**Benchtop UV-Vis spectrophotometer**

**Who and why**
- Teaching, water and quality-control laboratories measure how much light a liquid absorbs, dozens of times a day.
- They want an instrument that works without a computer and stays steady between blanks.

**Measuring**
- Range: at least 200 to 1,000 nm
- Bandwidth: 1.5 nm or finer
- Wavelength: set in steps of 0.1 nm or less, true within 1 nm
- Drift after warm-up: at most 0.002 absorbance an hour
- Stray light: below 0.1 %

**Samples**
- Standard 10 mm cells, 12.5 x 12.5 x 45 mm, light 15 mm above the cell's floor
- Four samples and a blank in one loading, compared with the lid shut
- Cells stand at least 10 mm proud for gloved fingers
- The lid opens with one hand and stays open

**Use and care**
- Own screen and keys; no hand control needs over 10 N
- Surfaces are wiped with 70 % ethanol
- 50 ml spilt among the cells must stay off optics and electrics
- Laboratory staff change a lamp with hand tools, without optical alignment
- Room at 15 to 35 °C

**Place on the bench**
- At most 650 mm wide, and 650 mm deep with every control at full reach
- Opens under a shelf 600 mm above the bench
- At most 20 kg

**Connections and safety**
- 230 V through an IEC C14 inlet; USB-A, USB-B and RS-232
- IEC 61010-1

**Business**
- 1,200 a year
- Factory cost: at most €1,800
- Tooling: at most €300,000, written off over five years

**Who makes it**
- We assemble, wire and align in house. Contract suppliers offer machining, forging, rubber and plastics moulding, castings, extrusion, sheet metal, springs, printing, glass work and electronics. Lamps, optics and motors come from catalogues.

**Design reasoning**

## What the light has to do

A fixed grating with a detector array has no moving optics. But 800 nm at 1.5 nm is over 530 bands, so over 1,000 elements, and all the lamp's light crosses the sample at once. With 0.1 % stray light asked, I scan instead: one narrow band leaves the monochromator and a simple photodiode reads it.

A drift of 0.002 absorbance is 0.46 % of the light. A single beam would need a lamp steadier than that for an hour. I split the beam and take the ratio of blank to sample, so lamp drift largely cancels.

## Slits and focal length

A grating of 1,200 lines/mm has a groove spacing of 833 nm. With the concave mirrors 197.5 mm from the slits, a 0.25 mm slit passes at most 0.25 x 833 / 197.5 = 1.05 nm.

A 300 mm focal length would allow wider slits and more light, but lengthens the box by about 100 mm. The optics already span 518 mm from the screw heads on the detector caps to the bench edge. At 618 mm they would leave about 13 mm a side inside the widest housing allowed, tight for the detectors' leads, with a heavier bench and box. The slits meet the bandwidth at 200 mm, so 200 mm stays.

## Turning the grating

A plain stepper of 200 steps a turn on the grating's axis would move up to 1,579 x 0.0314 = 50 nm a step. It would need a gear of about 500:1, and its steps would be uneven in wavelength.

A sine arm avoids both. A screw of 0.5 mm lead pushes a ball 80 mm from the axis. Wavelength is 1,579 nm times the sine of the angle, so each 2.5 µm step gives 0.05 nm everywhere. The arm turns from -1 to 45 degrees, past zero order and up to 1,116 nm.

A long tension spring of 0.14 N/mm keeps the ball on its hard steel anvil and the nut on one thread flank. The ball's stud screws in and out to trim the scale.

## Two lamps, six filter places

A 24 W deuterium lamp serves the ultraviolet and a 20 W halogen lamp the rest. They stand 22 and 18 degrees either side of the beam, and one concave mirror swings 20 degrees between them. Eccentric stops set its aim, so the small geared motor need not position it exactly.

The grating also passes half the wanted wavelength. A wheel with five filters and an open hole removes it.

The deuterium lamp comes on a pre-aligned flange. The halogen lamp's spare must have its light centre 19.5 mm from its pins' ends.

## Fitting it on the bench

Lamps stand at the rear left, the monochromator to their right, and the sample chamber at the front left. The optical bench leaves the front right corner free, where the supplies sit under the console.

All optics need one stiff floor. A solid 18 mm plate of this outline weighs 136,600 mm² x 18 mm x 2.7 g/cm³ = 6.6 kg. An aluminium casting with an 8 mm deck and 10 mm ribs weighs about half. That saves about 3 kg of the 20 kg allowed. The bench stands on four rubber mounts, on a folded steel chassis that also forms the rear panel.

## Cells, rod and spills

A motorised changer needs a motor, a driver and a position sensor. The cost aim decides for a pull rod: three clicks of 20 mm, with a 4 mm ball dropping into notches in one guide rod. Its spring is 2.3 mm compressed at 1.7 N/mm, so 4 N; on the notch's edge that takes about 2.5 N to overcome, plus friction.

Pockets of 12.7 mm are 0.2 mm wider than a cell, and a leaf spring presses each against one wall. Below lies a milled tray, 112 x 226 x 4 mm inside. Less the blocks standing in it and the carriage, which dips 3 mm below its rim, it holds about 87 ml, and a tube drains it under the base. The tray stands 3 mm clear of the chamber's side walls and 2.5 mm clear of its end walls, enough for a splash to reach the bench. A 2 mm silicone strip, glued to the tray's rim and to the walls, closes that gap.

## Housing

A cover folded from 1.2 mm steel has about 0.55 m² of sheet, or 5.2 kg, against 1.7 kg in 3 mm ABS. The difference would use up the 3 kg left under the mass limit. Moulds also form the sloping console, the lid's seat and the screw bosses, and the tooling allowance is €50 an instrument over 6,000. So cover, base, lid and front insert are injection moulded; base and cover, which enclose the mains parts, are in V0 grade.

The rod passes through the insert, which is fixed to the base. The cover's opening there is open below, so the cover lowers over it. Four screws through the base's sides hold the cover; with them out, it lifts off to reach the lamps. On each side of the cover, between the two screws, a warning says to unplug the mains lead first. It is printed on the back of a polycarbonate film, so a cloth never touches the ink.

The keys lie under one embossed polycarbonate film, bonded over the rim of the screen's window, so no gap there leads inside.

## Processes at 1,200 a year

- **Bench and monochromator box:** gravity die casting, then machining. Both need draft; the bench has ribs below and all its optical seats on one face.
- **Chassis, lamp cover, chamber walls:** laser cut and bent, with no tools of their own.
- **Mounts for slits and mirrors:** sawn from extruded angle, which brings its right angle along.
- **Cell holders, arm, drive blocks:** milled bar, black anodised against stray light. Round pieces are turned.
- **Bought:** lamps, grating, mirrors, lenses, filters, motors, supplies, display, fan, and a C14 inlet with fuse and two-pole switch.

## Order of assembly

1. Feet go on the base; inlet, fan, supplies and main board on the chassis.
2. On the bench go the grating drive, mirrors, slits and filters, then the box over them.
3. Lamps, chamber, changer and detectors follow, the strip is glued round the tray, and the optics are aligned.
4. The bench goes onto the chassis, is wired, and its box lid and lamp cover go on; the chassis goes into the base.
5. The cover, with console, warnings and lid fitted, is plugged in, lowered and screwed. The rod goes in last.

## Check against the brief

- **Range:** the drive reaches 0 to 1,116 nm; signal at both ends to be tested.
- **Bandwidth:** 1.05 nm from the slits; mirror errors to be tested.
- **Step:** 0.05 nm, met.
- **Wavelength accuracy, drift, stray light:** to be tested.
- **Cells:** four and a blank, met. Light is 15 mm above the floor and cells stand 15 mm proud, met.
- **Lid:** one hand opens it, with an estimated 0.9 N at its front edge, but staying open is missed. It opens 100 degrees, only just past balance, and an estimated 0.05 N holds it, so a knock may shut it. The hinge needs a catch at full opening; its hold is to be worked out, within 10 N for the hand.
- **Hand forces:** about 5 N at the rod, 4 N at a key and 3.6 N at the switch, all estimates to be tested.
- **Ethanol:** film and window are closed; ABS under screw stress and the warnings to be tested.
- **Spill:** to be tested. The tray holds 87 ml against 50, and the strip round its rim closes the gap through which a splash could reach the bench.
- **Lamp change:** four cover screws, then the lamp cover's two, and two more for the deuterium lamp. Aim with a spare halogen lamp to be tested. With the cover off, nothing cuts the mains or the ultraviolet lamp, so the warnings on the cover tell staff to unplug the mains lead before they undo the screws. That alone isn't enough for a job left to laboratory staff: the mains terminals need guards, and the lamp cover a switch that cuts the ultraviolet lamp.
- **Width:** 590 mm, met.
- **Depth:** 547 mm with the rod fully out, met.
- **Shelf:** the open lid reaches about 510 mm, met.
- **Mass:** 17 kg, met.
- **Room temperature:** 100 W in the fan's free flow of 64 m³/h warms the air 5 K. The base's slots open only 2,040 mm², so real flow is lower; to be tested.
- **Connections:** C14 inlet, met. The rear panel has openings for all three ports; their sockets on the main board are to be tested.
- **IEC 61010-1:** open until those guards and that switch are drawn, then to be tested.
- **Factory cost and tooling:** not costed. The hand changer, cast bench, bought optics and untooled sheet parts serve them.

Two points stay open. Nothing senses the rod's position, so the user must keep track of which cell is in the beam; the rod needs a mark for each cell. Nothing senses the lid either, so opening it spoils a reading; it needs a switch that voids that reading. Whether the buyer can do without these is still to be asked.

Three other changes are still missing from the model below, and they hold up the release: the lid's catch, the guards over the mains terminals and the lamp cover's switch. Next:

1. Size the lid's catch and knock the open lid.
2. Pour 50 ml among the cells.
3. Check that the warnings outlast wiping with 70 % ethanol.
4. Draw the guards and the lamp cover's switch.

design.py (build123d, millimetres) builds the pieces and their assembly, and ends with product, the parts list, where each made piece names the folder of its shop programs. Its other words: bodies: what moves as one, the first standing still; joins: how the copies of a body hold; joints: a tree, each at 0 in the pose drawn; stops: copies that meet at the end of a range; couples: gears, screws, belts and cables; followers: pushed along until they touch; springs: their two ends; order: each copy with the way it comes from, and how far; show: about six seconds of the product at work; bends: pressed aside as the other moves; yearly: how many are made in a year; spec: the ratings, loads, sizes and flows of such a product; lead: screwed in along its way; harnesses: wires and cables with their ends, holds and runs, cut to length. Part 1 of 3:

FILE: design.py
"""Benchtop double-beam UV-Vis spectrophotometer: Czerny-Turner monochromator on a sine drive, four-cell changer."""
from functools import cache
from math import asin, atan2, cos, degrees, radians, sin, sqrt, tan

from build123d import *


# Housing
WIDTH, DEPTH, WALL, DRAFT = 590, 450, 3, 1
FRONT, BOW = -18, 20
CORNER_R, SHUT_OFF = WALL / 2, 3.5  # inside corners, and the lean where a mould's halves meet
FOOT_H, RIM_Z = 7, 53
ARCH = (FRONT, 180), (230, 222), (DEPTH, 190)
BASE_W, BASE_Y, BASE_DRAFT = 562, (8, 441), 2
SIDE_SCREW_Y, SIDE_SCREW_Z = (60, 404), 44  # in the base's sides, under the cover's overhang
LABEL_W, LABEL_H, LABEL_UP = 100, 30, 35  # on the cover's sides, midway between those screws
BRACKET_X, BRACKET_Y, BRACKET_Z, BRACKET_SCREWS = (-26, 9), -12, 188, [(-21, 0), (-8, 0)]
FEET = [(x, y) for x in (-208, 208) for y in (60, 225, 385)]  # their bosses carry the chassis beside the bench's buffers
CELL_X = -154
LID_W, LID_BACK, APRON_Z = 144, 275, 125
HINGE_Y, HINGE_Z, HINGE_X, HINGE_W, HINGE_HOLE, LID_OPEN = 270, 212, 46, 20, 4.25, 100
CHANNEL_Y, CHANNEL_Z = (257, 281), 198
SCOOP, SCOOP_Z = 13, 138
INSERT_W, INSERT_H, INSERT_Y, INSERT_TURN, DOOR_PLAY = 39, 41, -10.5, -4, 0.4
SHELF_Z, SHELF_SCREWS = 64, [(-11, 12), (11, 12)]

# Console, in its own sloping plane
CONSOLE_X, CONSOLE_Z, SLOPE, CONSOLE_L = 98, 173.5, 15, 285
TROUGH_W, TROUGH_L, TROUGH_Z, TROUGH_SLOPE = 228, 298, 169.5, 8.5
FILM_W, FILM_L, FILM_Y, FILM_SINK, EMBOSS = 192, 224, 142, 0.4, 0.7
FILM_T, ADHESIVE = 0.254, 0.05  # 10 mil overlay film on transfer tape
SCREEN_W, SCREEN_L, SCREEN_Y = 168, 96, 180
PANE_W, PANE_L, PANE_T = SCREEN_W + 10, SCREEN_L + 10, 1
ENTER = (45, 64)
OVAL_KEYS = [(31.5 * i, y) for y in (118, 101) for i in range(-2, 3)]
ROUND_KEYS = [(-62 + 20 * i, 83 - 18 * j) for j in range(3) for i in range(4)]
ARROW_KEYS = [(ENTER[0] + 15.5 * i, ENTER[1] + 15.5 * j) for i, j in ((0, 1), (-1, 0), (1, 0), (0, -1))]
KEYS = OVAL_KEYS + ROUND_KEYS + ARROW_KEYS + [ENTER]
PLATE_Y, PLATE_Z, KEY_BOARD_Z = (28, 246), -14.8, -8.3  # the plungers stand 0.05 under the film
KEY_PADS = [(x, y) for x in (-76, 76) for y in (52, 98)]
KEY_POSTS = [(x, y) for x in (-76, 16, 76) for y in (40, 110)] + [(-32, 74)]
DISPLAY_SCREWS = [(x, SCREEN_Y + y) for x in (-84, 84) for y in (-46, 46)]
KEY_PLUG, DISPLAY_PLUG = (45, 90), (60, 200)

# Chassis and electrics
SHEET, PCB, EDGE_BREAK = 1.5, 1.6, 0.3
CHASSIS_Z, CHASSIS_W, PANEL_Y, PANEL_TOP = 24, 496, 435, 147
CHASSIS_SCREWS = [(-242, 150), (-225, 330), (118, 28), (236, 132), (-60, 424), (196, 372)]
SUPPLY, ARC_SUPPLY = (185, 72), (40, 65)
SUPPLY_SCREWS = [(x, y) for x in (-37, 37) for y in (-31, 31)]
BOARD, BOARD_W, BOARD_L, BOARD_LIFT = (85, 396), 200, 76, 40
BOARD_POSTS = [(x, y) for x in (-95, 0, 95) for y in (-32, 30)]
PORTS = {"RS-232": (-68, 32, 14, 6.3), "USB-A": (-20, 17, 10, 3.8), "USB-B": (20, 15, 14, 5.5)}  # x, width, height, centre over the board
SERIAL_HOLES = [(PORTS["RS-232"][0] + x, BOARD_L / 2 - 5) for x in (-12.5, 12.5)]  # D-sub 9
INLET, FAN, FAN_W, FAN_T, FAN_BORE, FAN_PITCH = (212, 100), (-110, 100), 80, 25, 76.4, 71.5
STUDS, BOND = [(228, 400), (228, 368), (-214, 305)], (-190, 262)
TIES = [Pos(x, y) for x in (-12, 176, 226) for y in (195, 315)] + [Pos(-234, 305), *(Pos(x, 416) * Rot(0, 0, -90) for x in (-195, -55)), Pos(122, 136) * Rot(0, 0, 90)]

# Two-pole switch in the mains inlet, from its rocker's pivot
ROCKER_PIVOT, ROCKER_TILT, ROCKER_HEEL, TRUNNION_D, WELL_L, WELL_W = Pos(0, 14, 2), 9, (8.2, -3), 1.2, 19.2, 13
POLE_PITCH, TAB_X, STEM_L, PLUNGER_D, PLUNGER_L = 7, 4, 13.5, 2.6, 7
POLES = [(0, s * POLE_PITCH / 2) for s in (-1, 1)]
CRADLE_Z, CRADLE_H, BLADE_W, BLADE_T, BLADE_TILT, CONTACT_X = -16, 4, 4.6, 0.6, 12, 8
NOSE_REACH = (-CRADLE_Z * cos(radians(BLADE_TILT)) - BLADE_T - PLUNGER_D / 2) / cos(radians(ROCKER_TILT + BLADE_TILT))
ROCKER_SPRING_L = NOSE_REACH + PLUNGER_D / 2 - PLUNGER_L

# Optical bench, heights from its top
BENCH_Z, DECK, RIB, BEAM, BUFFER_SINK = 52, 8, 10, 55, 1.2
BENCH_RIM, NOOK_R = 5.5, 5
BENCH = [(-235, 14), (-30, 14), (-30, 147), (260, 147), (260, 357), (-30, 357), (-30, 409), (-200, 409), (-200, 258), (-235, 258)]
BUFFERS = [(-190, 60), (-168, 385), (200, 246), (140, 325)]
SAMPLE_Y, EXIT_Y, ENTRANCE_Y, SPLIT_X = 100, 200, 310, -64
FOCAL, GRATING, SLIT_W, SLIT_H = 200, (35, 255), 0.25, 3  # 1200 lines/mm: a band of 1 nm
MIRROR_X = 197.5  # the mirrors work 9.3 degrees off axis, where they focus across the slit at FOCAL x cosine
HALF_ANGLE = degrees(atan2(ENTRANCE_Y - GRATING[1], MIRROR_X - GRATING[0]))
BOX_X, BOX_Y, BOX_H, BOX_WALL, BAFFLE_X = (-32, 254), (153, 351), 82, 5, 150
BOX_LID_T, FOAM, GASKET = 4, 3, 2  # the foam is squeezed to the height of the lid's spacers
BOX_SCREWS = [(x, y) for x in (BOX_X[0] + 7, BOX_X[1] - 7) for y in (BOX_Y[0] + 7, BOX_Y[1] - 7)] + [(BAFFLE_X, GRATING[1])]
BOX_LUGS = [(x, y) for x in (70, 170) for y in (BOX_Y[0] + 13, BOX_Y[1] - 13)]  # the casting is bolted down by these to be machined
LENS_X, TUBE_X, TUBE_D, TUBE_PORT, LEAD_HOLE = -28.5, -4.5, 24, 16, (100, 48)
STAND, STAND_W, MIRROR_STAND_W = (20, 75, 4), 28, 50  # angle: foot, height, wall
FILTER_ANGLE, FILTER_W, GRATING_ANGLE, GRATING_W = (20, 45, 3), 56, (30, 30, 5), 30
GRATING_JACKS, GRATING_CLAMP, JACK_GAP, LEDGE, STAND_JACKS = [(-10, -10), (-10, 10), (-26, 0)], [(-16, 0)], 1, 1.5, [(-7, 0), (-17, 0)]
FOOT_SCREWS, SLIT_SCREWS, FILTER_SCREWS = [(-13, -8), (-13, 8)], [(-9.5, -12.5), (9.5, 12.5)], [(-13, -23), (-13, 23)]
TILT_SCREWS, OPTIC_T, TILT_PLATE, TILT_GAP = [(-19, 14), (-19, -19), (19, -19)], 6, 5, 8
WHEEL_X, WHEEL_D, WHEEL_R, WHEEL_STOP_R, WHEEL_HUB, WHEEL_L, FILTER_D, FILTER_T = 18, 60, 20, 26, 6, 10, 12, 2
EARS = [(-17.5, -8), (17.5, -8)]
SOURCE, LAMP_R, UV_ANGLE, VIS_ANGLE, SEAT_H, SEAT_D = (-150, ENTRANCE_Y), 73, 22, -18, 13, 48  # a lamp on each side of the beam, close to the mirror's axis
SOCKET_H, LAMP_PIN_L, LIGHT_CENTRE = 26, 7.5, 19.5  # G4 lamp: its light centre is given from the pins' ends
SOCKET_Z = BEAM - LIGHT_CENTRE + LAMP_PIN_L - SOCKET_H  # the filament stands at the beam's height
SEAT_SCREWS, SOURCE_Z, SOURCE_W, STOP_D, STOP_H, STOP_THROW = [(-19.5, 0), (19.5, 0)], 20.8, 20, 10, 32, 1
LAMP_HOUSE, HOOD, THIN = ((-182, -37), (270, 408), 100), ((-91, -35), (66, 234), 80), 1
SHADE_X, SHADE_Y, SHADE_H, CUTOUT_SCREWS = (-179, -70), 368, 80, [(0, -12), (0, 12)]
COMB_Y, COMB_W, COMB_H, COMB_T, COMB_HOLES = 378, 44, 14, 6, {"halogen": (-14, 4.7), "deuterium": (0, 4.1), "motor": (14, 3)}

# Sine drive, from the grating's axis: wavelength = 1579 nm x sine of the arm's angle
ARM_R, ARM_Z, ARM_T, ARM_END, BALL_R, CLIP_Z = 80, 28, 8, 68, 4, 1
THETA, THETA_RANGE = 20, (-1, 45)
SCREW_Y, GUIDE_Y, SCREW_Z, LEAD, NUT_L, NUT_Y, ANVIL_T = -66, -44, 18, 0.5, 25, (-86, -36), 1
NUT_X, NUT_MIN, NUT_MAX = (round(ANVIL_T + BALL_R + ARM_R * sin(radians(a)), 2) for a in (THETA, *THETA_RANGE))
THREAD_L, JOURNAL_L, COUPLING_L, MOTOR_X, MOTOR_PLATE, MOTOR_PITCH = NUT_MAX + NUT_L - NUT_MIN, 16, 20, 128, 7, 26
BLOCK_T, DRIVE_FEET, COUPLING_SCREWS = 8, (-88, -38), (3, COUPLING_L - 3)
ARM_POST, FLAG, HOME_X = (-5, -52), (13, -55), 17.3  # the flag darkens the sensor from before zero order to the end stop
HOUSING_H, HOUSING_SCREWS, SENSOR_SCREWS = 26, [p.position for p in PolarLocations(17.5, 3, 90)], [(0, -10), (0, 10)]

# Sample chamber and changer, from the floor of the first pocket
CHAMBER_W, CHAMBER_Y, CHAMBER_FEET, PORT_D, WINDOW_D = 125, (13, 251), (85, 170), 21, 25
TRAY_W, TRAY_Y, TRAY_T, TRAY_H, TRAY_SCREWS = 116, (17, 247), 5, 9, [(-40, 32), (40, 216)]
DRAIN, DRAIN_D, DRAIN_L = (38, 120), 8, BENCH_Z + TRAY_T - FOOT_H + 1
CELL_Z = BENCH_Z + BEAM - 15  # cuvette holder: beam 15 above the floor
POCKET, PITCH, CELLS, HOLDER_H, LEAF_ROOM, LEAD_IN = 12.7, 20, 4, 30, 1.5, 0.6  # cuvette holder for 12.5 x 12.5 x 45 cells
STROKE, HEAD_SINK = PITCH * (CELLS - 1), 10
CARRIAGE_Y, CARRIAGE_H, ROD_Z, GUIDE_X, OVER = (-12, 76), 34, -10, 18, 0.5
BLOCKS_Y = CARRIAGE_Y[0] - STROKE - OVER - BLOCK_T / 2, CARRIAGE_Y[1] + OVER + BLOCK_T / 2
GUIDE_L, PULL_L, NOTCH_W, LEAF_SCREW_Y, LEAF_T = BLOCKS_Y[1] - BLOCKS_Y[0] + BLOCK_T, 101, 2.15, 10.6, 0.3
BALL_Z = ROD_Z - 3 - sqrt(2 ** 2 - (NOTCH_W / 2) ** 2)
PULL_D, PULL_THREAD, PULL_TAP, PLUG_L = 8, 12, 14, 10
DETENT_L = BALL_Z - 2 + CARRIAGE_H - PLUG_L
DETECTOR_D, DETECTOR_BORE, DETECTOR_L, DETECTOR_PITCH, LENS_SEAT, CAP_L, CAP_RECESS = 40, 26, 30, 33, 8, 8, 5
KNOB_D, KNOB_L, KNOB_NECK, KNOB_PIN = 18, 23, 11, 3.5

COARSE = {2: 0.4, 3: 0.5, 4: 0.7, 5: 0.8, 6: 1}
X, Y, Z = Vector(1, 0, 0), Vector(0, 1, 0), Vector(0, 0, 1)
CUT, KEEP = Mode.SUBTRACT, Mode.INTERSECT
UP, DOWN = (Align.CENTER, Align.CENTER, Align.MIN), (Align.CENTER, Align.CENTER, Align.MAX)
FLIP = Rot(180, 0, 0)


def facing(way, x=0, y=0, z=0):
    """A place whose z points the given level way, and whose y points up."""
    return Plane((x, y, z), Z.cross(way), way).location


def spots(points, z=0, on=(Location(),), flip=False):
    """Places at points, at height z, in each of the frames."""
    return [frame * Pos(*tuple(p)[:2], z) * (FLIP if flip else Pos()) for frame in on for p in points]


def block(x, y, z, mode=Mode.ADD):
    with Locations((min(x), min(y), min(z))):
        Box(*(abs(b - a) for a, b in (x, y, z)), align=Align.MIN, mode=mode)


def disc(d, z0, z1, points=((0, 0),), mode=Mode.ADD):
    with Locations(*spots(points, z0)):
        Cylinder(d / 2, z1 - z0, align=UP, mode=mode)


def boss(d, z0, z1, points, draft=0.5, mode=Mode.ADD):
    """A drafted round, d across at z0."""
    with Locations(*spots(points, z0, flip=z1 < z0)):
        Cone(d / 2, d / 2 + abs(z1 - z0) * tan(radians(draft)), abs(z1 - z0), align=UP, mode=mode)


def drill(d, depth, *places):
    with Locations(*places):
        Cylinder(d / 2, depth, align=DOWN, mode=CUT)


def tap(d, depth, *places):
    """A blind metric thread over its deeper core hole."""
    drill(d, depth, *places)
    drill(d - COARSE[d], depth + 3 * COARSE[d], *places)


def turned(*profile):
    """A solid of revolution about z from (radius, z) corners."""
    with BuildPart() as part:
        with BuildSketch(Plane.XZ):
            Polygon(*profile, align=None)
        revolve(axis=Axis.Z)
    return part.part


def drafted(x, y, z0, z1, draft, r=0):
    """A block that has the given sizes at z0, and narrows toward z1."""
    with BuildPart() as part:
        for z, less in ((z0, 0), (z1, abs(z1 - z0) * tan(radians(draft)))):
            with BuildSketch(Plane((sum(x) / 2, sum(y) / 2, z))) as plan:
                Rectangle(x[1] - x[0] - 2 * less, y[1] - y[0] - 2 * less)
                if r:
                    fillet(plan.vertices(), r - less)
        loft(ruled=True)
    return part.part


def flange(start, end, out, up, *legs, t=SHEET, r=SHEET):
    """Sheet that runs on from the edge start-end of a face whose normal is up: (bend angle, straight length) for each leg."""
    here, heading = Vector(0, -t / 2), 0
    with BuildPart() as part:
        with BuildSketch(Plane(start, out, out.cross(up))):
            for angle, length in legs:
                across = Y.rotate(Axis.Z, heading)
                centre = here + across * (r + t / 2) * (1 if angle > 0 else -1)
                sides = [[centre + (here + across * s - centre).rotate(Axis.Z, a) for a in (0, angle / 2, angle)] for s in (-t / 2, t / 2)]
                heading += angle
                run = X.rotate(Axis.Z, heading) * length
                with BuildLine():
                    for side in sides:
                        ThreePointArc(*side)
                    Line(sides[0][0], sides[1][0])
                    Polyline(sides[0][2], sides[0][2] + run, sides[1][2] + run, sides[1][2])
                make_face()
                here = (sides[0][2] + sides[1][2]) / 2 + run
        along = Vector(end) - Vector(start)
        extrude(amount=along.length, dir=along.normalized())
    return part.part


def corners(solid, outward):
    """(edge, its middle) for each sharp edge of a solid that points outward, or for each that points inward."""
    seen, found = {}, []
    for face in solid.faces():
        for edge in face.edges():
            normal = face.normal_at(edge @ 0.5)
            other = seen.setdefault(edge, normal)
            if normal.get_angle(other) > 30 and (normal.cross(other).dot(edge % 0.5) > 0) == outward:
                found.append((edge, edge @ 0.5))
    return found


def about(middle, width):
    return middle - width / 2, middle + width / 2


def inset(span, by):
    return span[0] + by, span[1] - by


# Frames of the sub-assemblies
CONSOLE = Pos(CONSOLE_X, 0, CONSOLE_Z) * Rot(SLOPE, 0, 0)
INSERT = Pos(CELL_X, INSERT_Y) * Rot(0, 0, INSERT_TURN)
DOOR = Plane(facing(-Y, CELL_X, INSERT_Y, RIM_Z))
SIDE_X = BASE_W / 2 - WALL + (SIDE_SCREW_Z - FOOT_H - WALL) * tan(radians(BASE_DRAFT))
SIDE_WALL = WALL * (cos(radians(BASE_DRAFT)) + sin(radians(BASE_DRAFT)))
BRACKETS = [Pos(s * SIDE_X, y) * Rot(0, 0, 90 - 90 * s) for s in (-1, 1) for y in SIDE_SCREW_Y]
LUG = Pos(0, 0, SIDE_SCREW_Z) * Rot(0, BASE_DRAFT, 0) * facing(X)
LUGS = [bracket * LUG for bracket in BRACKETS]
LABELS = [Pos(s * WIDTH / 2, sum(SIDE_SCREW_Y) / 2, RIM_Z) * Rot(0, 0, 90 - 90 * s) * Rot(0, -DRAFT, 0) * facing(X) * Pos(0, LABEL_UP, ADHESIVE) for s in (-1, 1)]
HINGES = spots([(CELL_X + s * HINGE_X, HINGE_Y) for s in (-1, 1)], CHANNEL_Z)
HINGE_SCREWS = [(-5.5, 0), (5.5, 0)]
TAB_SCREWS = [(CONSOLE * Pos(x, y, PLATE_Z + r)).position + (0, run, -r) for x in (-80, 80) for y, r, run in zip(PLATE_Y, (SHEET, -2 * SHEET), (-9, 9))]
SUPPLIES = Pos(*SUPPLY, CHASSIS_Z) * Rot(0, 0, 90), Pos(*ARC_SUPPLY, CHASSIS_Z)
MAIN = Pos(*BOARD, CHASSIS_Z)
INLET_AT, FAN_AT = facing(Y, INLET[0], PANEL_Y + SHEET, INLET[1]), facing(-Y, FAN[0], PANEL_Y, FAN[1])
SWITCH = INLET_AT * ROCKER_PIVOT
ROCKER, CRADLE = SWITCH * Rot(0, -ROCKER_TILT, 0), SWITCH * Pos(0, 0, CRADLE_Z) * Rot(0, BLADE_TILT, 0)
STEMS, BLADES = spots(POLES, on=[ROCKER], flip=True), spots(POLES, on=[CRADLE])
FAN_SCREWS = [p.position for p in GridLocations(FAN_PITCH, FAN_PITCH, 2, 2)]
TOP = Pos(0, 0, BENCH_Z)
DRIVE, CHAMBER = TOP * Pos(GRATING), TOP * Pos(CELL_X, 0)
ARM, NUT = DRIVE * Rot(0, 0, THETA) * Pos(0, 0, ARM_Z), DRIVE * Pos(NUT_X, 0)
GRATING_FOOT = Pos(LEDGE - OPTIC_T, 0, ARM_T + JACK_GAP)
LEAD_SCREW, MOTOR = DRIVE * facing(X, NUT_MIN, SCREW_Y, SCREW_Z), DRIVE * facing(-X, MOTOR_X, SCREW_Y, SCREW_Z)
COUPLING = LEAD_SCREW * Pos(0, 0, THREAD_L + BLOCK_T + 1)
MOTOR_SCREWS = [p.position for p in GridLocations(MOTOR_PITCH, MOTOR_PITCH, 2, 2)]
DRIVE_BLOCKS = [DRIVE * Pos(x, 0) for x in (NUT_MIN - BLOCK_T / 2, NUT_MAX + NUT_L + BLOCK_T / 2, MOTOR_X - MOTOR_PLATE / 2)]
DRIVE_SCREWS = [(0, y) for y in DRIVE_FEET]
SENSOR = DRIVE * Pos(HOME_X, FLAG[1])
POSTS = ARM * Pos(*ARM_POST, ARM_T), DRIVE_BLOCKS[2] * Pos(0, SCREW_Y, 2 * SCREW_Z)  # the spring loads ball, nut and thread all one way
PULL = (POSTS[1].position - POSTS[0].position).normalized()
HOOKS = POSTS[0].position + Z * 4 + PULL * 2.5, POSTS[1].position + Z * 4 - PULL * 2.5
HOOKS_L = (HOOKS[1] - HOOKS[0]).length
SLITS = spots([(0, ENTRANCE_Y), (0, EXIT_Y)], BENCH_Z)
SPLITTER, FOLD = (TOP * Pos(SPLIT_X, y) * Rot(0, 0, a) * Pos(-2, aside) for y, a, aside in ((EXIT_Y, -45, -2), (SAMPLE_Y, 135, 0)))
STANDS = [*SLITS, SPLITTER, FOLD]
TUBES = [slit * facing(-X, TUBE_X, 0, BEAM) for slit in SLITS]
ON_BEAM = facing(X, z=BEAM)
MIRRORS = [TOP * Pos(MIRROR_X, y) * Rot(0, 0, 180 + s * HALF_ANGLE / 2) * Pos(-OPTIC_T - TILT_PLATE - TILT_GAP, 0) for y, s in ((ENTRANCE_Y, 1), (EXIT_Y, -1))]
MIRROR_AXES, SLIT_AXES = [m * ON_BEAM for m in MIRRORS], [s * ON_BEAM for s in SLITS]
FILTER_FOOT = TOP * Pos(WHEEL_X, ENTRANCE_Y) * Rot(0, 0, 180)
FILTER_AXIS = facing(X, -FILTER_ANGLE[2], 0, BEAM - WHEEL_R)
FILTER_MOTOR = FILTER_FOOT * FILTER_AXIS
WHEEL = FILTER_MOTOR * Pos(0, 0, 4)
APERTURES = [p.position for p in PolarLocations(WHEEL_R, 6, -90)]
WHEEL_PIN = (X * WHEEL_STOP_R).rotate(Axis.Z, 60)
SOURCE_MOTOR = TOP * Pos(SOURCE) * Rot(0, 0, 90 + (UV_ANGLE + VIS_ANGLE) / 4)
SWING = TOP * Pos(*SOURCE, SOURCE_Z + 4) * Rot(0, 0, VIS_ANGLE / 2)
SWING_STOPS = [TOP * Pos(SOURCE) * Rot(0, 0, a / 2) * Pos(-21, s * (SOURCE_W + STOP_D) / 2) for a, s in ((VIS_ANGLE, 1), (UV_ANGLE, -1))]
LAMPS = [TOP * Pos(SOURCE) * Pos((X * LAMP_R).rotate(Axis.Z, a)) for a in (UV_ANGLE, VIS_ANGLE)]
SHADE_SCREWS, CUTOUT = [(x, SHADE_Y + 10) for x in (-150, -110)], facing(Y, -90, SHADE_Y + SHEET, BEAM)
COMB = facing(X, LAMP_HOUSE[0][1] - (THIN + COMB_T) / 2, COMB_Y, COMB_H / 2)
LAMP_COVER_SCREWS = [(LAMP_HOUSE[0][0] - 8, 370), (-75, LAMP_HOUSE[1][0] - 8)]
HOOD_SCREWS = [(SPLIT_X, y) for y in inset(HOOD[1], -8)]
LEAD_BUSH = TOP * facing(Y, LEAD_HOLE[0], BOX_Y[1] + 1, LEAD_HOLE[1])
CHAMBER_SCREWS = [(x, y) for x in about(0, CHAMBER_W + 17) for y in CHAMBER_FEET]
CHANGER, REFERENCE = Pos(CELL_X, SAMPLE_Y, CELL_Z), Pos(CELL_X, EXIT_Y, CELL_Z)
POCKETS = [CHANGER * Pos(0, i * PITCH) for i in range(CELLS)] + [REFERENCE]
TRAY_Z = BENCH_Z + TRAY_T - CELL_Z
UNDER_SCREWS = [(-9, 0), (9, 0)]
TRAY_HOLES = [(x, y) for x, _ in UNDER_SCREWS for y in (SAMPLE_Y + BLOCKS_Y[0], SAMPLE_Y + BLOCKS_Y[1], EXIT_Y)]
DETECTORS = [CHAMBER * facing(-X, -CHAMBER_W / 2, y, BEAM) for y in (SAMPLE_Y, EXIT_Y)]
DETECTOR_SCREWS = [(x, 0) for x in about(0, DETECTOR_PITCH)]


# ---------------------------------------------------------------- housing

def plan(w):
    """The cover's outline at its rim, w inside the skin."""
    with BuildSketch() as outline:
        radius = (WIDTH ** 2 / 4 + BOW ** 2) / (2 * BOW)
        with Locations((0, DEPTH - w)):
            Rectangle(WIDTH - 2 * w, 2 * DEPTH, align=(Align.CENTER, Align.MAX))
        with Locations((0, FRONT + radius)):
            Circle(radius - w, mode=KEEP)
        fillet(outline.vertices().sort_by(Axis.Y)[:2], 14 - w)
        fillet(outline.vertices().sort_by(Axis.Y)[-2:], 12 - w)
    return outline.sketch


def arch(w):
    """All that lies w or more under the arched top."""
    curve = Edge.make_three_point_arc(*[(0, y, z) for y, z in ARCH])
    return Solid.make_cylinder(curve.radius - w, 2 * WIDTH, Plane(curve.arc_center - X * WIDTH, -Z, X))


@cache
def hull(w, *hollows):
    with BuildPart() as part:
        with BuildSketch(Plane.XY.offset(RIM_Z)):
            add(plan(w))
        extrude(amount=180, taper=DRAFT)
        add(arch(w), mode=KEEP)
        for hollow in hollows:
            add(hollow, mode=CUT)
        fillet([e for f in part.faces() if f.normal_at().Z > 0.9 for e in f.edges()], max(5 - w, 1))
    return part.part


def console(w):
    """The wedge that carries screen and keys."""
    with BuildPart() as part:
        for down in (w, 60):
            front, back, end = 107 - w + down * 0.06, 114 - w + down * 0.06, CONSOLE_L - w + down * 0.3
            with BuildSketch(Plane(CONSOLE).offset(-down)):
                Polygon((-front, -60), (front, -60), (back, end), (-back, end), align=None)
        loft(ruled=True)
        fillet(part.edges() - part.faces().sort_by(Axis.Z)[0].edges(), max(3.5 - w, 2))
    return part.part


def shoulders(w):
    """The hull with a hollow round the console, which flares and runs out toward the rear."""
    floor = Plane(Pos(CONSOLE_X, 0, TROUGH_Z) * Rot(TROUGH_SLOPE, 0, 0))
    with BuildPart() as hollow:
        for up in (-60, 45):
            half = TROUGH_W / 2 + w + up * tan(radians(9))
            with BuildSketch(floor.offset(up)):
                with BuildLine():
                    side = Line((half, -60), (half, 90))
                    flare = JernArc(side @ 1, side % 1, 1000 - half, -25)
                    mirror(about=Plane.YZ)
                    for p in (side @ 0, flare @ 1):
                        Line(p, (-p.X, p.Y))
                make_face()
        loft(ruled=True)
    with BuildPart() as part:
        add(hull(w, hollow.part))
        split(bisect_by=floor.offset(-w))
        add(split(hull(w), floor.offset(-w), Keep.BOTTOM, Mode.PRIVATE))
        if not w:  # the hollow's corners are rounded as far as its walls are high enough
            end = Plane(floor.location * facing(Y, y=TROUGH_L))
            run_out = split(part.part, end, mode=Mode.PRIVATE)
            split(bisect_by=end, keep=Keep.BOTTOM)
            fillet([e for e, _ in corners(part.part, outward=False)], CORNER_R)
            add(run_out)
    return part.part


@cache
def skin(w):
    """The cover as a solid, w inside its outer face."""
    half = LID_W / 2 + 0.6 + w
    with BuildPart() as seat:
        add(drafted(about(CELL_X, 2 * half), (-40, CHANNEL_Y[1] - 1 + w), APRON_Z - 0.5 - w, 240, -0.6, w))
        add(hull(WALL + 0.1 + w) - drafted((-WIDTH, 0), (CHANNEL_Y[0] - w, DEPTH), CHANNEL_Z - w, 240, -1), mode=CUT)
    with BuildPart() as raised:
        add(console(w))
        with BuildSketch(Plane.XY.offset(RIM_Z)):
            add(plan(w))
        extrude(amount=200, taper=DRAFT, mode=KEEP)
    with BuildPart() as part:
        add(shoulders(w))
        add(raised.part)
        add(seat.part, mode=CUT)
        for z, sink in ((RIM_Z + INSERT_H + 2, -3), (SCOOP_Z, SCOOP), (200, SCOOP + 1)):  # finger scoop under the apron, walled off from the chamber
            with BuildSketch(Plane(INSERT * Pos(0, sink + w, z))):
                Rectangle(INSERT_W + 2 * (w + (z - RIM_Z - INSERT_H) * tan(radians(DRAFT))), 30, align=(Align.CENTER, Align.MAX))
        loft(ruled=True, mode=CUT)
    return part.part


def cover_bosses():
    seats = [p.position for p in spots(BRACKET_SCREWS, BRACKET_Z, BRACKETS)]
    with BuildPart() as pads:  # the key board bears on these, which sets the plungers' gap from the key face
        boss(4, 170, 205, [p.position for p in spots(KEY_PADS, KEY_BOARD_Z + PCB, [CONSOLE])])
        split(bisect_by=Plane(CONSOLE).offset(KEY_BOARD_Z + PCB))
    with BuildPart() as part:
        add(pads.part)
        for p in seats + TAB_SCREWS:
            boss(7, p.Z, p.Z + 25, [p])
        add(skin(WALL - 1), mode=KEEP)
        boss(2.8, BRACKET_Z, BRACKET_Z + 10, seats, -0.5, CUT)
        for p in TAB_SCREWS:
            boss(2.8, p.Z, CONSOLE_Z + p.Y * tan(radians(SLOPE)) - WALL - 0.5, [p], -0.5, CUT)
    return part.part


def doorway(play):
    """The outline of the front insert."""
    with BuildSketch() as outline:
        Trapezoid(INSERT_W + 2 * play, INSERT_H + play, 89, align=(Align.CENTER, Align.MIN))
        fillet(outline.vertices().group_by(Axis.Y)[-1], 8 + play)
    return outline.sketch


def doorways():
    """What the cover leaves open for the rear panel and the front insert."""
    with BuildPart() as part:
        add(drafted(about(0, CHASSIS_W - 14), (PANEL_Y, DEPTH + 20), RIM_Z - 1, PANEL_TOP - 5, SHUT_OFF))
        with BuildSketch(DOOR):
            add(doorway(DOOR_PLAY))
        extrude(amount=8, both=True)
    return part.solids()


def make_cover():
    def by_console(p):
        return abs(p.X - CONSOLE_X) < TROUGH_W / 2 - 1

    def by_seat(p):
        return abs(p.X - CELL_X) < LID_W / 2 + 2 * WALL and p.Z > APRON_Z - 2 * WALL and not INSERT_W / 4 < abs(p.X - CELL_X) < INSERT_W

    with BuildPart() as room:  # rounded behind the lid's seat and the console's nose
        add(skin(WALL))
        fillet([e for e, p in corners(room.part, outward=True) if p.Z > RIM_Z + WALL and (by_console(p) or by_seat(p))], CORNER_R)
    with BuildPart() as cover:
        add(skin(0))
        fillet([e for e, p in corners(cover.part, outward=False) if by_console(p) or abs(p.Z - CHANNEL_Z) < 0.1], CORNER_R)
        add(room.part, mode=CUT)
        add(cover_bosses())
        add(drafted(about(CELL_X, CHAMBER_W + 3), (CHAMBER_Y[0] - 1.5, CHAMBER_Y[1] + 0.75), APRON_Z, 240, -0.6), mode=CUT)
        add(doorways(), mode=CUT)
        with BuildSketch(Plane(CONSOLE * Pos(0, FILM_Y, -FILM_SINK))):
            RectangleRounded(FILM_W + 0.8, FILM_L + 0.8, 2.4)
        with BuildSketch(Plane(CONSOLE * Pos(0, SCREEN_Y, -FILM_SINK - PANE_T))):
            RectangleRounded(PANE_W + 1, PANE_L + 1.4, 2.4)
        extrude(amount=2, dir=Z, mode=CUT)
        with BuildSketch(Plane(CONSOLE).offset(-WALL / 2)):
            with Locations((0, SCREEN_Y)):
                RectangleRounded(SCREEN_W + 2, SCREEN_L + 3, 1)
            with Locations(KEYS):
                Circle(5)
        extrude(amount=3, dir=Z, both=True, mode=CUT)
        drill(3.4, WALL, *spots(HINGE_SCREWS, on=HINGES))
    return cover.part


def tub(w, top=RIM_Z + WALL):
    """The base's tray as a solid, w inside its outer face."""
    with BuildPart() as part:
        add(drafted(about(0, BASE_W - 2 * w), inset(BASE_Y, w), FOOT_H + w, top, -BASE_DRAFT, 12 - w))
        fillet(part.faces().sort_by(Axis.Z)[0].edges(), 4.5 - w)
    return part.part


def base_moulding():
    with BuildPart() as base:
        add(tub(0))
        with BuildSketch(Plane.XY.offset(RIM_Z)):
            add(plan(WALL + 0.5))
        extrude(amount=WALL)
        fillet([e for e, _ in corners(base.part, outward=False)], CORNER_R)
        add(tub(WALL), mode=CUT)
        fillet(base.faces().sort_by(Axis.Z)[-1].inner_wires()[0].edges(), CORNER_R + WALL)
        disc(DRAIN_D + 6, FOOT_H, FOOT_H + WALL, [(CHAMBER * Pos(DRAIN)).position], CUT)
        boss(8.5, CHASSIS_Z - SHEET, FOOT_H + 1, CHASSIS_SCREWS + FEET, 1)
        boss(2.8, CHASSIS_Z, FOOT_H + WALL, CHASSIS_SCREWS, -0.5, CUT)
        boss(3.2, FOOT_H, CHASSIS_Z, FEET, 0.5, CUT)
        shelf = [p.position for p in spots(SHELF_SCREWS, on=[INSERT])]
        boss(7, SHELF_Z, RIM_Z + 1, shelf, 1)
        disc(2.8, RIM_Z + WALL, SHELF_Z, shelf, CUT)
        with BuildSketch(Plane((260, 170, FOOT_H))):  # air inlet
            with GridLocations(0, 9, 1, 22):
                SlotOverall(24, 4)
        extrude(amount=WALL, mode=CUT)
    return base.part


def make_base():
    with BuildPart() as base:
        add(base_moulding())
        drill(4.5, 2 * WALL, *[lug * Pos(0, 0, WALL + 1) for lug in LUGS])
    return base.part


def make_cover_bracket():
    """It hangs from the cover's roof and stands on the base's ledge; its lug takes a screw through the base's side."""
    (inner, outer), ledge, top = BRACKET_X, RIM_Z + WALL, BRACKET_Z - 2 * SHEET
    low, high = ((LUG * Pos(BRACKET_Y, up, -2 * SHEET)).position for up in (-8, 8))
    with BuildPart() as bracket:
        with BuildSketch(Plane.XZ.offset(-BRACKET_Y)):
            Polygon((inner, low.Z - 8), (inner / 2, low.Z - 8), (low.X, low.Z), (high.X, high.Z), (high.X - 2, high.Z), (high.X - 2, ledge), (outer, ledge), (outer, top), (inner, top), align=None)
        extrude(amount=SHEET)
        add(flange(low, high, Plane(LUG).z_dir, Y, (90, 18)))
        add(flange((inner, BRACKET_Y, top), (outer, BRACKET_Y, top), Z, Y, (90, 16)))
        drill(5.4, SHEET, LUG)
        drill(4, SHEET, *spots(BRACKET_SCREWS, BRACKET_Z))
    return bracket.part


def make_lid():
    with BuildPart() as ribs:  # light trap and hinge lugs
        add(drafted(about(CELL_X, CHAMBER_W - 11), inset(CHAMBER_Y, 7), 175, 225, -0.5, 4))
        add(drafted(about(CELL_X, CHAMBER_W - 13.4), inset(CHAMBER_Y, 8.2), 175, 225, 0.5, 2.8), mode=CUT)
        add(arch(11), mode=CUT)
        with BuildSketch(*[Plane.YZ.offset(x) for hinge in HINGES for x in about(hinge.position.X, HINGE_W + 3.6)]):
            with BuildLine():
                ThreePointArc((HINGE_Y - 4.5, HINGE_Z - 0.5), (HINGE_Y, HINGE_Z - 4.5), (HINGE_Y + 4.5, HINGE_Z - 0.5))
                Polyline((HINGE_Y + 4.5, HINGE_Z - 0.5), (HINGE_Y + 4.8, 225), (HINGE_Y - 13, 225), (HINGE_Y - 4.5, HINGE_Z - 0.5))
            make_face()
        extrude(amount=1.5, both=True)
        add(arch(1), mode=KEEP)
    with BuildPart() as lid:
        add(hull(0))
        add(hull(WALL), mode=CUT)
        block(about(CELL_X, LID_W), (-40, LID_BACK), (APRON_Z, 240), KEEP)
        add(ribs.part)
        drill(HINGE_HOLE, LID_W, facing(X, CELL_X + LID_W / 2, HINGE_Y, HINGE_Z))
    return lid.part


def make_hinge_block():
    """Its toe takes the pin's forward thrust when the open lid is pushed against its stop."""
    pin = (0, HINGE_Z - CHANNEL_Z)
    with BuildPart() as part:
        with BuildSketch(Plane.YZ):
            with BuildLine():
                crown = CenterArc(pin, 4.5, 0, 150)
                toe = PolarLine(crown @ 1, 14, 240) @ 1
                Polyline(toe, (toe.X, 0), (4.5, 0), crown @ 0)
            make_face()
            with Locations(pin):
                Circle(3.98 / 2, mode=CUT)
        extrude(amount=HINGE_W / 2, both=True)
        tap(3, 8.5, *spots(HINGE_SCREWS, flip=True))
    return part.part


def make_hinge_strip():
    """It backs the floor of the cover's hinge channel from wall to wall."""
    with BuildPart() as strip:
        block(about(CELL_X, LID_W - 10), inset(CHANNEL_Y, -2), (0, SHEET))
        fillet(strip.edges().filter_by(Axis.Z), 3)
        disc(3.4, 0, SHEET, [p.position for p in spots(HINGE_SCREWS, on=HINGES)], CUT)
    return strip.part


def make_front_insert():
    with BuildPart() as part:
        with BuildSketch(Plane(facing(-Y, z=RIM_Z))):
            add(doorway(0))
        extrude(amount=-WALL)
        with BuildSketch(Plane(facing(-Y, y=2, z=RIM_Z))):  # lap behind the cover
            add(doorway(4))
        extrude(amount=-1.5)
        block((-30, 30), (1, 5), (RIM_Z, RIM_Z + WALL + 0.3), CUT)
        with BuildSketch(Plane(facing(Y, y=WALL, z=SHELF_Z + 1.25))):
            Rectangle(34, 2.66)
        extrude(amount=14, taper=0.5)
        for x, y in SHELF_SCREWS:
            with BuildSketch(Plane(facing(Y, x, y - 2.2, SHELF_Z))):
                Rectangle(3.8, 10)
            extrude(amount=10, taper=-1, mode=CUT)
        drill(PULL_D + 2, 5, facing(-Y, z=CELL_Z + ROD_Z))
    return part.part


def key_faces():
    with BuildSketch() as faces:
        with Locations(OVAL_KEYS):
            SlotOverall(19, 9)
        with Locations(ROUND_KEYS + [ENTER]):
            Circle(6.2)
        with Locations(ARROW_KEYS):
            RectangleRounded(13, 13, 2, rotation=45)
    return faces.sketch


def embossed(z, depth):
    """The keypad's face at height z, solid for a depth below it."""
    with BuildPart() as part:
        with BuildSketch(Plane((0, FILM_Y, z))):
            RectangleRounded(FILM_W, FILM_L, 2)
        extrude(amount=-depth)
        with BuildSketch(Plane.XY.offset(z)):
            add(key_faces())
        extrude(amount=EMBOSS, taper=45)
    return part.part


def make_keypad():
    with BuildPart() as film:
        add(embossed(FILM_T, 1))
        add(embossed(0, 1), mode=CUT)
        with BuildSketch(Plane((0, SCREEN_Y, 0))):
            RectangleRounded(SCREEN_W, SCREEN_L, 1.5)
        extrude(amount=FILM_T, mode=CUT)
    return film.part


def make_screen_window():
    """Bonded into the cover, with the keypad bonded over its rim, it seals the console."""
    with BuildPart() as pane:
        with BuildSketch():
            RectangleRounded(PANE_W, PANE_L, 2)
        extrude(amount=PANE_T)
    return pane.part


def make_warning_label():
    """Printed on its back: unplug the mains lead before undoing the screws; mains voltage and ultraviolet light inside."""
    with BuildPart() as label:
        with BuildSketch():
            RectangleRounded(LABEL_W, LABEL_H, 3)
        extrude(amount=FILM_T)
    return label.part


def make_console_plate():
    with BuildPart() as plate:
        block((-95, 95), PLATE_Y, (-SHEET, 0))
        for y, out, angle in zip(PLATE_Y, (-Y, Y), (SLOPE, -SLOPE)):
            add(flange((-95, y, 0), (95, y, 0), out, Z, (angle, 15)))
        here = (CONSOLE * Pos(0, 0, PLATE_Z)).inverse()
        drill(4, 3, *[here * Pos(p + Z) for p in TAB_SCREWS])
        drill(4.2, SHEET, *spots(KEY_POSTS))
        drill(3.4, SHEET, *spots(DISPLAY_SCREWS))
        with BuildSketch():
            with Locations(KEY_PLUG, DISPLAY_PLUG):
                RectangleRounded(38, 18, 3)
        extrude(amount=-SHEET, mode=CUT)
    return plate.part


def board(x, y, holes):
    with BuildPart() as part:
        block(x, y, (0, PCB))
        disc(3.2, 0, PCB, holes, CUT)
    return part.part


def make_key_board():
    return board((-82, 82), (34, 125), KEY_POSTS)


def make_main_board():
    return board(about(0, BOARD_W), about(0, BOARD_L), BOARD_POSTS + SERIAL_HOLES)


def make_detector_board():
    return board((-21, 21), (-30, 20), DETECTOR_SCREWS)


def chassis_sheet():
    left, right = about(0, CHASSIS_W)
    back, bend = PANEL_Y + SHEET, PANEL_Y - SHEET
    with BuildPart() as chassis:
        block((left, right), (18, bend), (CHASSIS_Z - SHEET, CHASSIS_Z))
        fillet(chassis.edges().filter_by(Axis.Z).group_by(Axis.Y)[0], 5)
        add(flange((left, bend, CHASSIS_Z), (right, bend, CHASSIS_Z), Y, Z, (90, PANEL_TOP - CHASSIS_Z - SHEET), (-90, 6)))
        for x, out in ((left, -X), (right, X)):
            add(flange((x, back, RIM_Z + 5), (x, back, PANEL_TOP - 1), out, Y, (90, 6)))
        drill(4, SHEET, *spots(CHASSIS_SCREWS + STUDS, CHASSIS_Z))
        drill(6.6, SHEET, *spots(BUFFERS, CHASSIS_Z))
        drill(DRAIN_D + 6, SHEET, CHAMBER * Pos(*DRAIN, CHASSIS_Z - BENCH_Z))
        drill(3.4, SHEET, *spots(SUPPLY_SCREWS, on=SUPPLIES), *spots(BOARD_POSTS, on=[MAIN]))
        with BuildSketch(Plane.XY.offset(CHASSIS_Z)):  # bridges for cable ties
            with Locations(TIES), GridLocations(8, 0, 2, 1):
                SlotOverall(8, 3, rotation=90)
        with BuildSketch(Plane(INLET_AT)):  # IEC C14 inlet with switch and fuse
            RectangleRounded(27.5, 47.5, 1)
        for x, wide, high, z in PORTS.values():
            with BuildSketch(Plane(facing(Y, BOARD[0] + x, back, CHASSIS_Z + BOARD_LIFT + PCB + z))):
                RectangleRounded(wide, high, 1)
        with BuildSketch(Plane(FAN_AT)):
            for y in range(-33, 34, 6):
                reach = round(sqrt((FAN_BORE / 2) ** 2 - y ** 2))
                with Locations((0, y)), GridLocations(reach + 1, 0, 2, 1):
                    SlotOverall(reach - 1, 4)
        extrude(amount=-SHEET, mode=CUT)
        drill(6, SHEET, *spots(FAN_SCREWS, on=[FAN_AT]))
    return chassis.part


def make_chassis():
    """A hand meets the rear panel's grille and ports: their cut edges are broken by brushing."""
    with BuildPart() as chassis:
        add(chassis_sheet())
        panel = chassis.faces().filter_by(Plane.XZ).filter_by_position(Axis.Y, *about(PANEL_Y + SHEET, 0.1)).sort_by(SortBy.AREA)[-1]
        chamfer(panel.inner_wires().edges(), EDGE_BREAK)
    return chassis.part


# ---------------------------------------------------------------- optical bench

def bench_casting(stock=0):
    with BuildSketch() as outline:
        Polygon(*BENCH, align=None)
        nooks = [outline.vertices().sort_by_distance(BENCH[n])[0] for n in (2, 5, 8)]
        fillet(outline.vertices() - nooks, 12)
        fillet([outline.vertices().sort_by_distance(v)[0] for v in nooks], NOOK_R)
    with BuildPart() as part:
        extrude(Pos(0, 0, 2) * outline.sketch, -DECK - RIB - 2, taper=2)
        split(bisect_by=Plane.XY.offset(stock), keep=Keep.BOTTOM)
        with BuildSketch(Plane.XY.offset(-DECK - RIB)) as bays:
            Polygon(*BENCH, align=None)
            offset(amount=-BENCH_RIM, kind=Kind.INTERSECTION)
            with Locations((-33.5, 228)):
                Rectangle(600, 5, mode=CUT)
                Rectangle(5, 600, mode=CUT)
            fillet(bays.vertices().sort_by_distance(nooks[-1])[1:], 6)
            fillet(bays.vertices().sort_by_distance(nooks[-1])[0], NOOK_R + BENCH_RIM)  # the rim keeps its thickness round the nook
        pockets = extrude(amount=RIB, taper=3, mode=Mode.PRIVATE)
        add([s.fillet(2, s.faces().sort_by(Axis.Z)[-1].edges()) for s in pockets.solids()], mode=CUT)
    return part.part


def make_bench():
    holes = {3: [*spots(FOOT_SCREWS, on=STANDS + MIRRORS), *spots(FILTER_SCREWS, on=[FILTER_FOOT]), *spots(HOUSING_SCREWS, on=[DRIVE]),
                 *spots(SENSOR_SCREWS, on=[SENSOR]), *spots(SEAT_SCREWS, on=LAMPS), *spots(LAMP_COVER_SCREWS + HOOD_SCREWS + SHADE_SCREWS + [BOND]),
                 *spots(CHAMBER_SCREWS + TRAY_SCREWS, on=[CHAMBER]), *spots(EARS, on=[SOURCE_MOTOR]), *SWING_STOPS],
             3.4: spots(DRIVE_SCREWS, on=DRIVE_BLOCKS), 4.5: spots(BOX_SCREWS), 14: [DRIVE, CHAMBER * Pos(DRAIN)]}
    with BuildPart() as bench:
        add(bench_casting())
        for d, places in holes.items():
            disc(d, -DECK - 3, 0, [p.position for p in places], CUT)
        with Locations(BUFFERS):
            CounterSinkHole(3.3, 6.72 + BUFFER_SINK, DECK, 90)
    return bench.part


def box_casting(stock=0):
    with BuildPart() as part:
        for end in (-stock, BOX_H + stock):
            add(drafted(inset(BOX_X, -1), inset(BOX_Y, -1), BOX_H / 2, end, 1.5, 6))
            add(drafted(inset(BOX_X, BOX_WALL + 1), inset(BOX_Y, BOX_WALL + 1), BOX_H / 2, end, -1.5, 17), mode=CUT)
            add(drafted((BAFFLE_X, BOX_X[1] - 2), about(GRATING[1], BOX_WALL + 2), BOX_H / 2, end, 1.5))
            boss(12, BOX_H / 2, end, BOX_SCREWS[-1:], -1.5)
        for end in about(BOX_H / 2, 6):
            boss(19, BOX_H / 2, end, BOX_LUGS, -5)
            boss(6.5, BOX_H / 2, end, BOX_LUGS, 5, CUT)
            fillet([e for e in part.edges() if abs((e @ 0.5).Z - end) < 0.01 and e.geom_type != GeomType.CIRCLE], 1.5)
        fillet([e for e in part.edges() if abs((e % 0).Z) > 0.9 and e.distance_to((BOX_X[1] - BOX_WALL, GRATING[1], BOX_H / 2)) < BOX_WALL], 2)
    return part.part


def make_monochromator_box():
    with BuildPart() as box:
        add(box_casting())
        tap(3, 10, *spots(BOX_SCREWS, BOX_H))
        tap(4, 10, *spots(BOX_SCREWS, flip=True))
        drill(TUBE_PORT, 12, *[facing(-X, BOX_X[0] - 2, y, BEAM) for y in (ENTRANCE_Y, EXIT_Y)])
        drill(10, 12, facing(Y, LEAD_HOLE[0], BOX_Y[1] + 2, LEAD_HOLE[1]))
    return box.part


def make_light_tube():
    """It closes the way from a port of the box to the back of its slit stand, and seats the exit lens."""
    wall, lens, end, spigot = TUBE_X - BOX_X[0] - BOX_WALL - 1, TUBE_X - LENS_X, TUBE_X - BOX_X[0] + 1, TUBE_PORT / 2 - 0.05
    return turned((5, 0), (TUBE_D / 2, 0), (TUBE_D / 2, wall), (spigot, wall), (spigot, end), (6.05, end), (6.05, lens), (5, lens))


def box_sheet(thick, holes):
    with BuildPart() as part:
        block(BOX_X, BOX_Y, (0, thick))
        fillet(part.edges().filter_by(Axis.Z), 5)
        disc(holes, 0, thick, BOX_SCREWS, CUT)
    return part.part


def make_box_lid():
    return box_sheet(BOX_LID_T, 3.6)


def make_box_gasket():
    """Black foam, which also lines the lid."""
    return box_sheet(FOAM, 6.4)


def angle(section, width, screws=FOOT_SCREWS):
    """A length of angle whose upright faces +x at x = 0."""
    foot, high, wall = section
    with BuildPart() as part:
        block((-foot, 0), about(0, width), (0, wall))
        block((-wall, 0), about(0, width), (0, high))
        disc(3.4, 0, wall, screws, CUT)
    return part.part


def make_optic_stand():
    with BuildPart() as stand:
        add(angle(STAND, STAND_W))
        drill(18, STAND[2], ON_BEAM)
        drill(3, STAND[2], *spots(SLIT_SCREWS, on=[ON_BEAM]), *spots(STAND_JACKS, STAND[2]))
    return stand.part


def make_mirror_stand():
    with BuildPart() as stand:
        add(angle(STAND, MIRROR_STAND_W))
        drill(3.2, STAND[2], *spots(TILT_SCREWS, on=[ON_BEAM]))
    return stand.part


def make_mirror_plate():
    with BuildPart() as plate:
        block(about(0, MIRROR_STAND_W), (-25, 20), (0, TILT_PLATE))
        fillet(plate.edges().filter_by(Axis.Z), 3)
        disc(3, 0, TILT_PLATE, TILT_SCREWS, CUT)
    return plate.part


def make_slit():
    with BuildPart() as foil:
        with BuildSketch():
            RectangleRounded(STAND_W, 35, 2)
            Rectangle(SLIT_W, SLIT_H, mode=CUT)
        extrude(amount=LEAF_T)
        disc(3.4, 0, LEAF_T, SLIT_SCREWS, CUT)
    return foil.part


def make_grating_holder():
    """The grating stands on a milled ledge; three jack screws set its tilt and the roll of its grooves."""
    with BuildPart() as holder:
        add(angle(GRATING_ANGLE, GRATING_W, GRATING_CLAMP))
        block((-LEDGE, 0), about(0, GRATING_W), (BEAM - GRATING_W / 2 - ARM_Z - ARM_T - JACK_GAP, GRATING_ANGLE[1]), CUT)
        disc(3, 0, GRATING_ANGLE[2], GRATING_JACKS, CUT)
    return holder.part


def make_spindle_housing():
    with BuildPart() as housing:  # seat for two 688 bearings
        add(turned((7, 0), (22, 0), (22, 4), (12, 4), (12, HOUSING_H), (8.01, HOUSING_H), (8.01, 2), (7, 2)))
        disc(3.4, 0, 4, HOUSING_SCREWS, CUT)
    return housing.part


def make_bearing_spacer():
    return ring(14, 15.9, HOUSING_H - 12)

def make_spindle():
    top = ARM_Z + ARM_T - 0.5
    with BuildPart() as spindle:
        add(turned((0, -1), (3.5, -1), (3.99, -0.5), (3.99, HOUSING_H), (5.2, HOUSING_H), (5.2, ARM_Z), (3.99, ARM_Z), (3.99, top - 0.5), (3.5, top), (0, top)))
        add(Pos(0, 0, CLIP_Z) * ring(6, 9, 0.75), mode=CUT)  # groove for a DIN 6799 clip
        block((3.5, 5), (-4, 4), (ARM_Z + 1, top), CUT)
    return spindle.part


def make_sine_arm():
    with BuildPart() as arm:
        with BuildSketch() as outline:
            Polygon((-35, 15), (-35, -15), (-9, -ARM_END), (3, -ARM_END), (3, -22), (9.5, -12), (9.5, 15), align=None)
            fillet(outline.vertices().filter_by_position(Axis.Y, -30, 20), 7)
        extrude(amount=ARM_T)
        disc(8, 0, ARM_T, mode=CUT)
        disc(2.97, 0, ARM_T, [ARM_POST], CUT)
        drill(3, ARM_T, *spots(GRATING_CLAMP, -JACK_GAP, [GRATING_FOOT]), facing(X, 9.5, 0, ARM_T / 2))
        tap(3, 9, facing(-Y, 0, -ARM_END, ARM_T / 2))
    return arm.part


def make_ball_stud():
    """Screwed in or out, it trims the arm's length and with it the wavelength scale."""
    with BuildPart() as stud:
        Sphere(BALL_R)
        add(turned((0, 0), (2.5, 0), (2.5, 7), (1.5, 7), (1.5, 17.6), (1.1, 18), (0, 18)))
        drill(1.5, 6, facing(Y, 0, 3, 5.2))  # for a tommy pin
    return stud.part


def make_spring_post():
    return turned((0, -7), (1.2, -7), (1.5, -6.5), (1.5, 3.55), (1, 3.55), (1, 4.45), (3, 4.45), (3, 6), (0, 6))


def make_lead_screw():
    """M8 x 0.5 between journals for two 685 bearings; the longer one goes on into the coupling."""
    end = THREAD_L + JOURNAL_L
    return turned((0, -BLOCK_T), (2.2, -BLOCK_T), (2.49, 0.3 - BLOCK_T), (2.49, 5 - BLOCK_T), (3.3, 5 - BLOCK_T), (3.3, 0.5), (4, 1.2),
                  (4, THREAD_L - 2.7), (3.3, THREAD_L - 2), (3.3, THREAD_L), (2.49, THREAD_L), (2.49, end - 0.3), (2.2, end), (0, end))


def make_drive_nut():
    with BuildPart() as nut:
        block((0, NUT_L), NUT_Y, (11, ARM_Z + ARM_T))
        drill(8, NUT_L, facing(-X, 0, SCREW_Y, SCREW_Z))
        drill(6.1, NUT_L, facing(-X, 0, GUIDE_Y, SCREW_Z))
        with Locations(Pos(*FLAG, 11) * FLIP):
            add(turned((0, 0), (2.97 / 2, 0), (2.97 / 2, -8), (0, -8.9)), mode=CUT)
    return nut.part


def make_anvil():
    """The hard face of the nut, on which the ball slides."""
    with BuildPart() as anvil:
        block((NUT_Y[0], -52), (ARM_Z - 1, ARM_Z + ARM_T), (0, ANVIL_T))
        fillet(anvil.edges().filter_by(Axis.Z), 1)
    return anvil.part


def drive_block(thick, high):
    with BuildPart() as part:
        block(about(0, thick), inset(DRIVE_FEET, -5), (0, high))
        drill(6, thick, facing(X, thick / 2, GUIDE_Y, SCREW_Z))
        tap(3, 9.5, *spots(DRIVE_SCREWS, flip=True))
    return part.part


def make_bearing_block():
    with BuildPart() as part:
        add(drive_block(BLOCK_T, HOUSING_H))
        for d, depth in ((9, BLOCK_T), (11.02, 5)):  # seat for a 685 bearing
            drill(d, depth, facing(-X, -BLOCK_T / 2, SCREW_Y, SCREW_Z))
        drill(3, HOUSING_H - SCREW_Z, Pos(0, GUIDE_Y, HOUSING_H))
    return part.part


def make_motor_plate():
    face = facing(X, MOTOR_PLATE / 2, SCREW_Y, SCREW_Z)
    with BuildPart() as part:  # NEMA 14
        add(drive_block(MOTOR_PLATE, 2 * SCREW_Z))
        drill(22.1, MOTOR_PLATE, face)
        drill(3.4, MOTOR_PLATE, *spots(MOTOR_SCREWS, on=[face]))
        drill(2.97, 8, Pos(0, SCREW_Y, 2 * SCREW_Z))
    return part.part


def guide(length):
    return turned((0, 0), (2.5, 0), (2.99, 0.5), (2.99, length - 0.5), (2.5, length), (0, length))


def make_nut_guide():
    return guide(round(MOTOR_X - NUT_MIN + BLOCK_T))


def make_filter_bracket():
    face = FILTER_AXIS * Pos(0, 0, FILTER_ANGLE[2])
    with BuildPart() as bracket:
        add(angle(FILTER_ANGLE, FILTER_W, FILTER_SCREWS))
        for d, points in ((10, [(0, 0)]), (3, EARS), (2.98, [(0, -WHEEL_STOP_R)])):
            drill(d, FILTER_ANGLE[2], *spots(points, on=[face]))
    return bracket.part


def make_filter_wheel():
    with BuildPart() as wheel:
        add(turned((2.5, 0), (7, 0), (7, WHEEL_HUB), (WHEEL_D / 2, WHEEL_HUB), (WHEEL_D / 2, WHEEL_L), (2.5, WHEEL_L)))
        disc(10, WHEEL_HUB, WHEEL_L, APERTURES, CUT)
        drill(FILTER_D + 0.3, FILTER_T, *spots(APERTURES[1:], WHEEL_L))
        disc(2.98, WHEEL_HUB, WHEEL_L, [WHEEL_PIN], CUT)
        drill(3, 7, facing(Y, 0, 7, WHEEL_HUB / 2))
    return wheel.part


def make_window():
    return ring(0, WINDOW_D, 1)
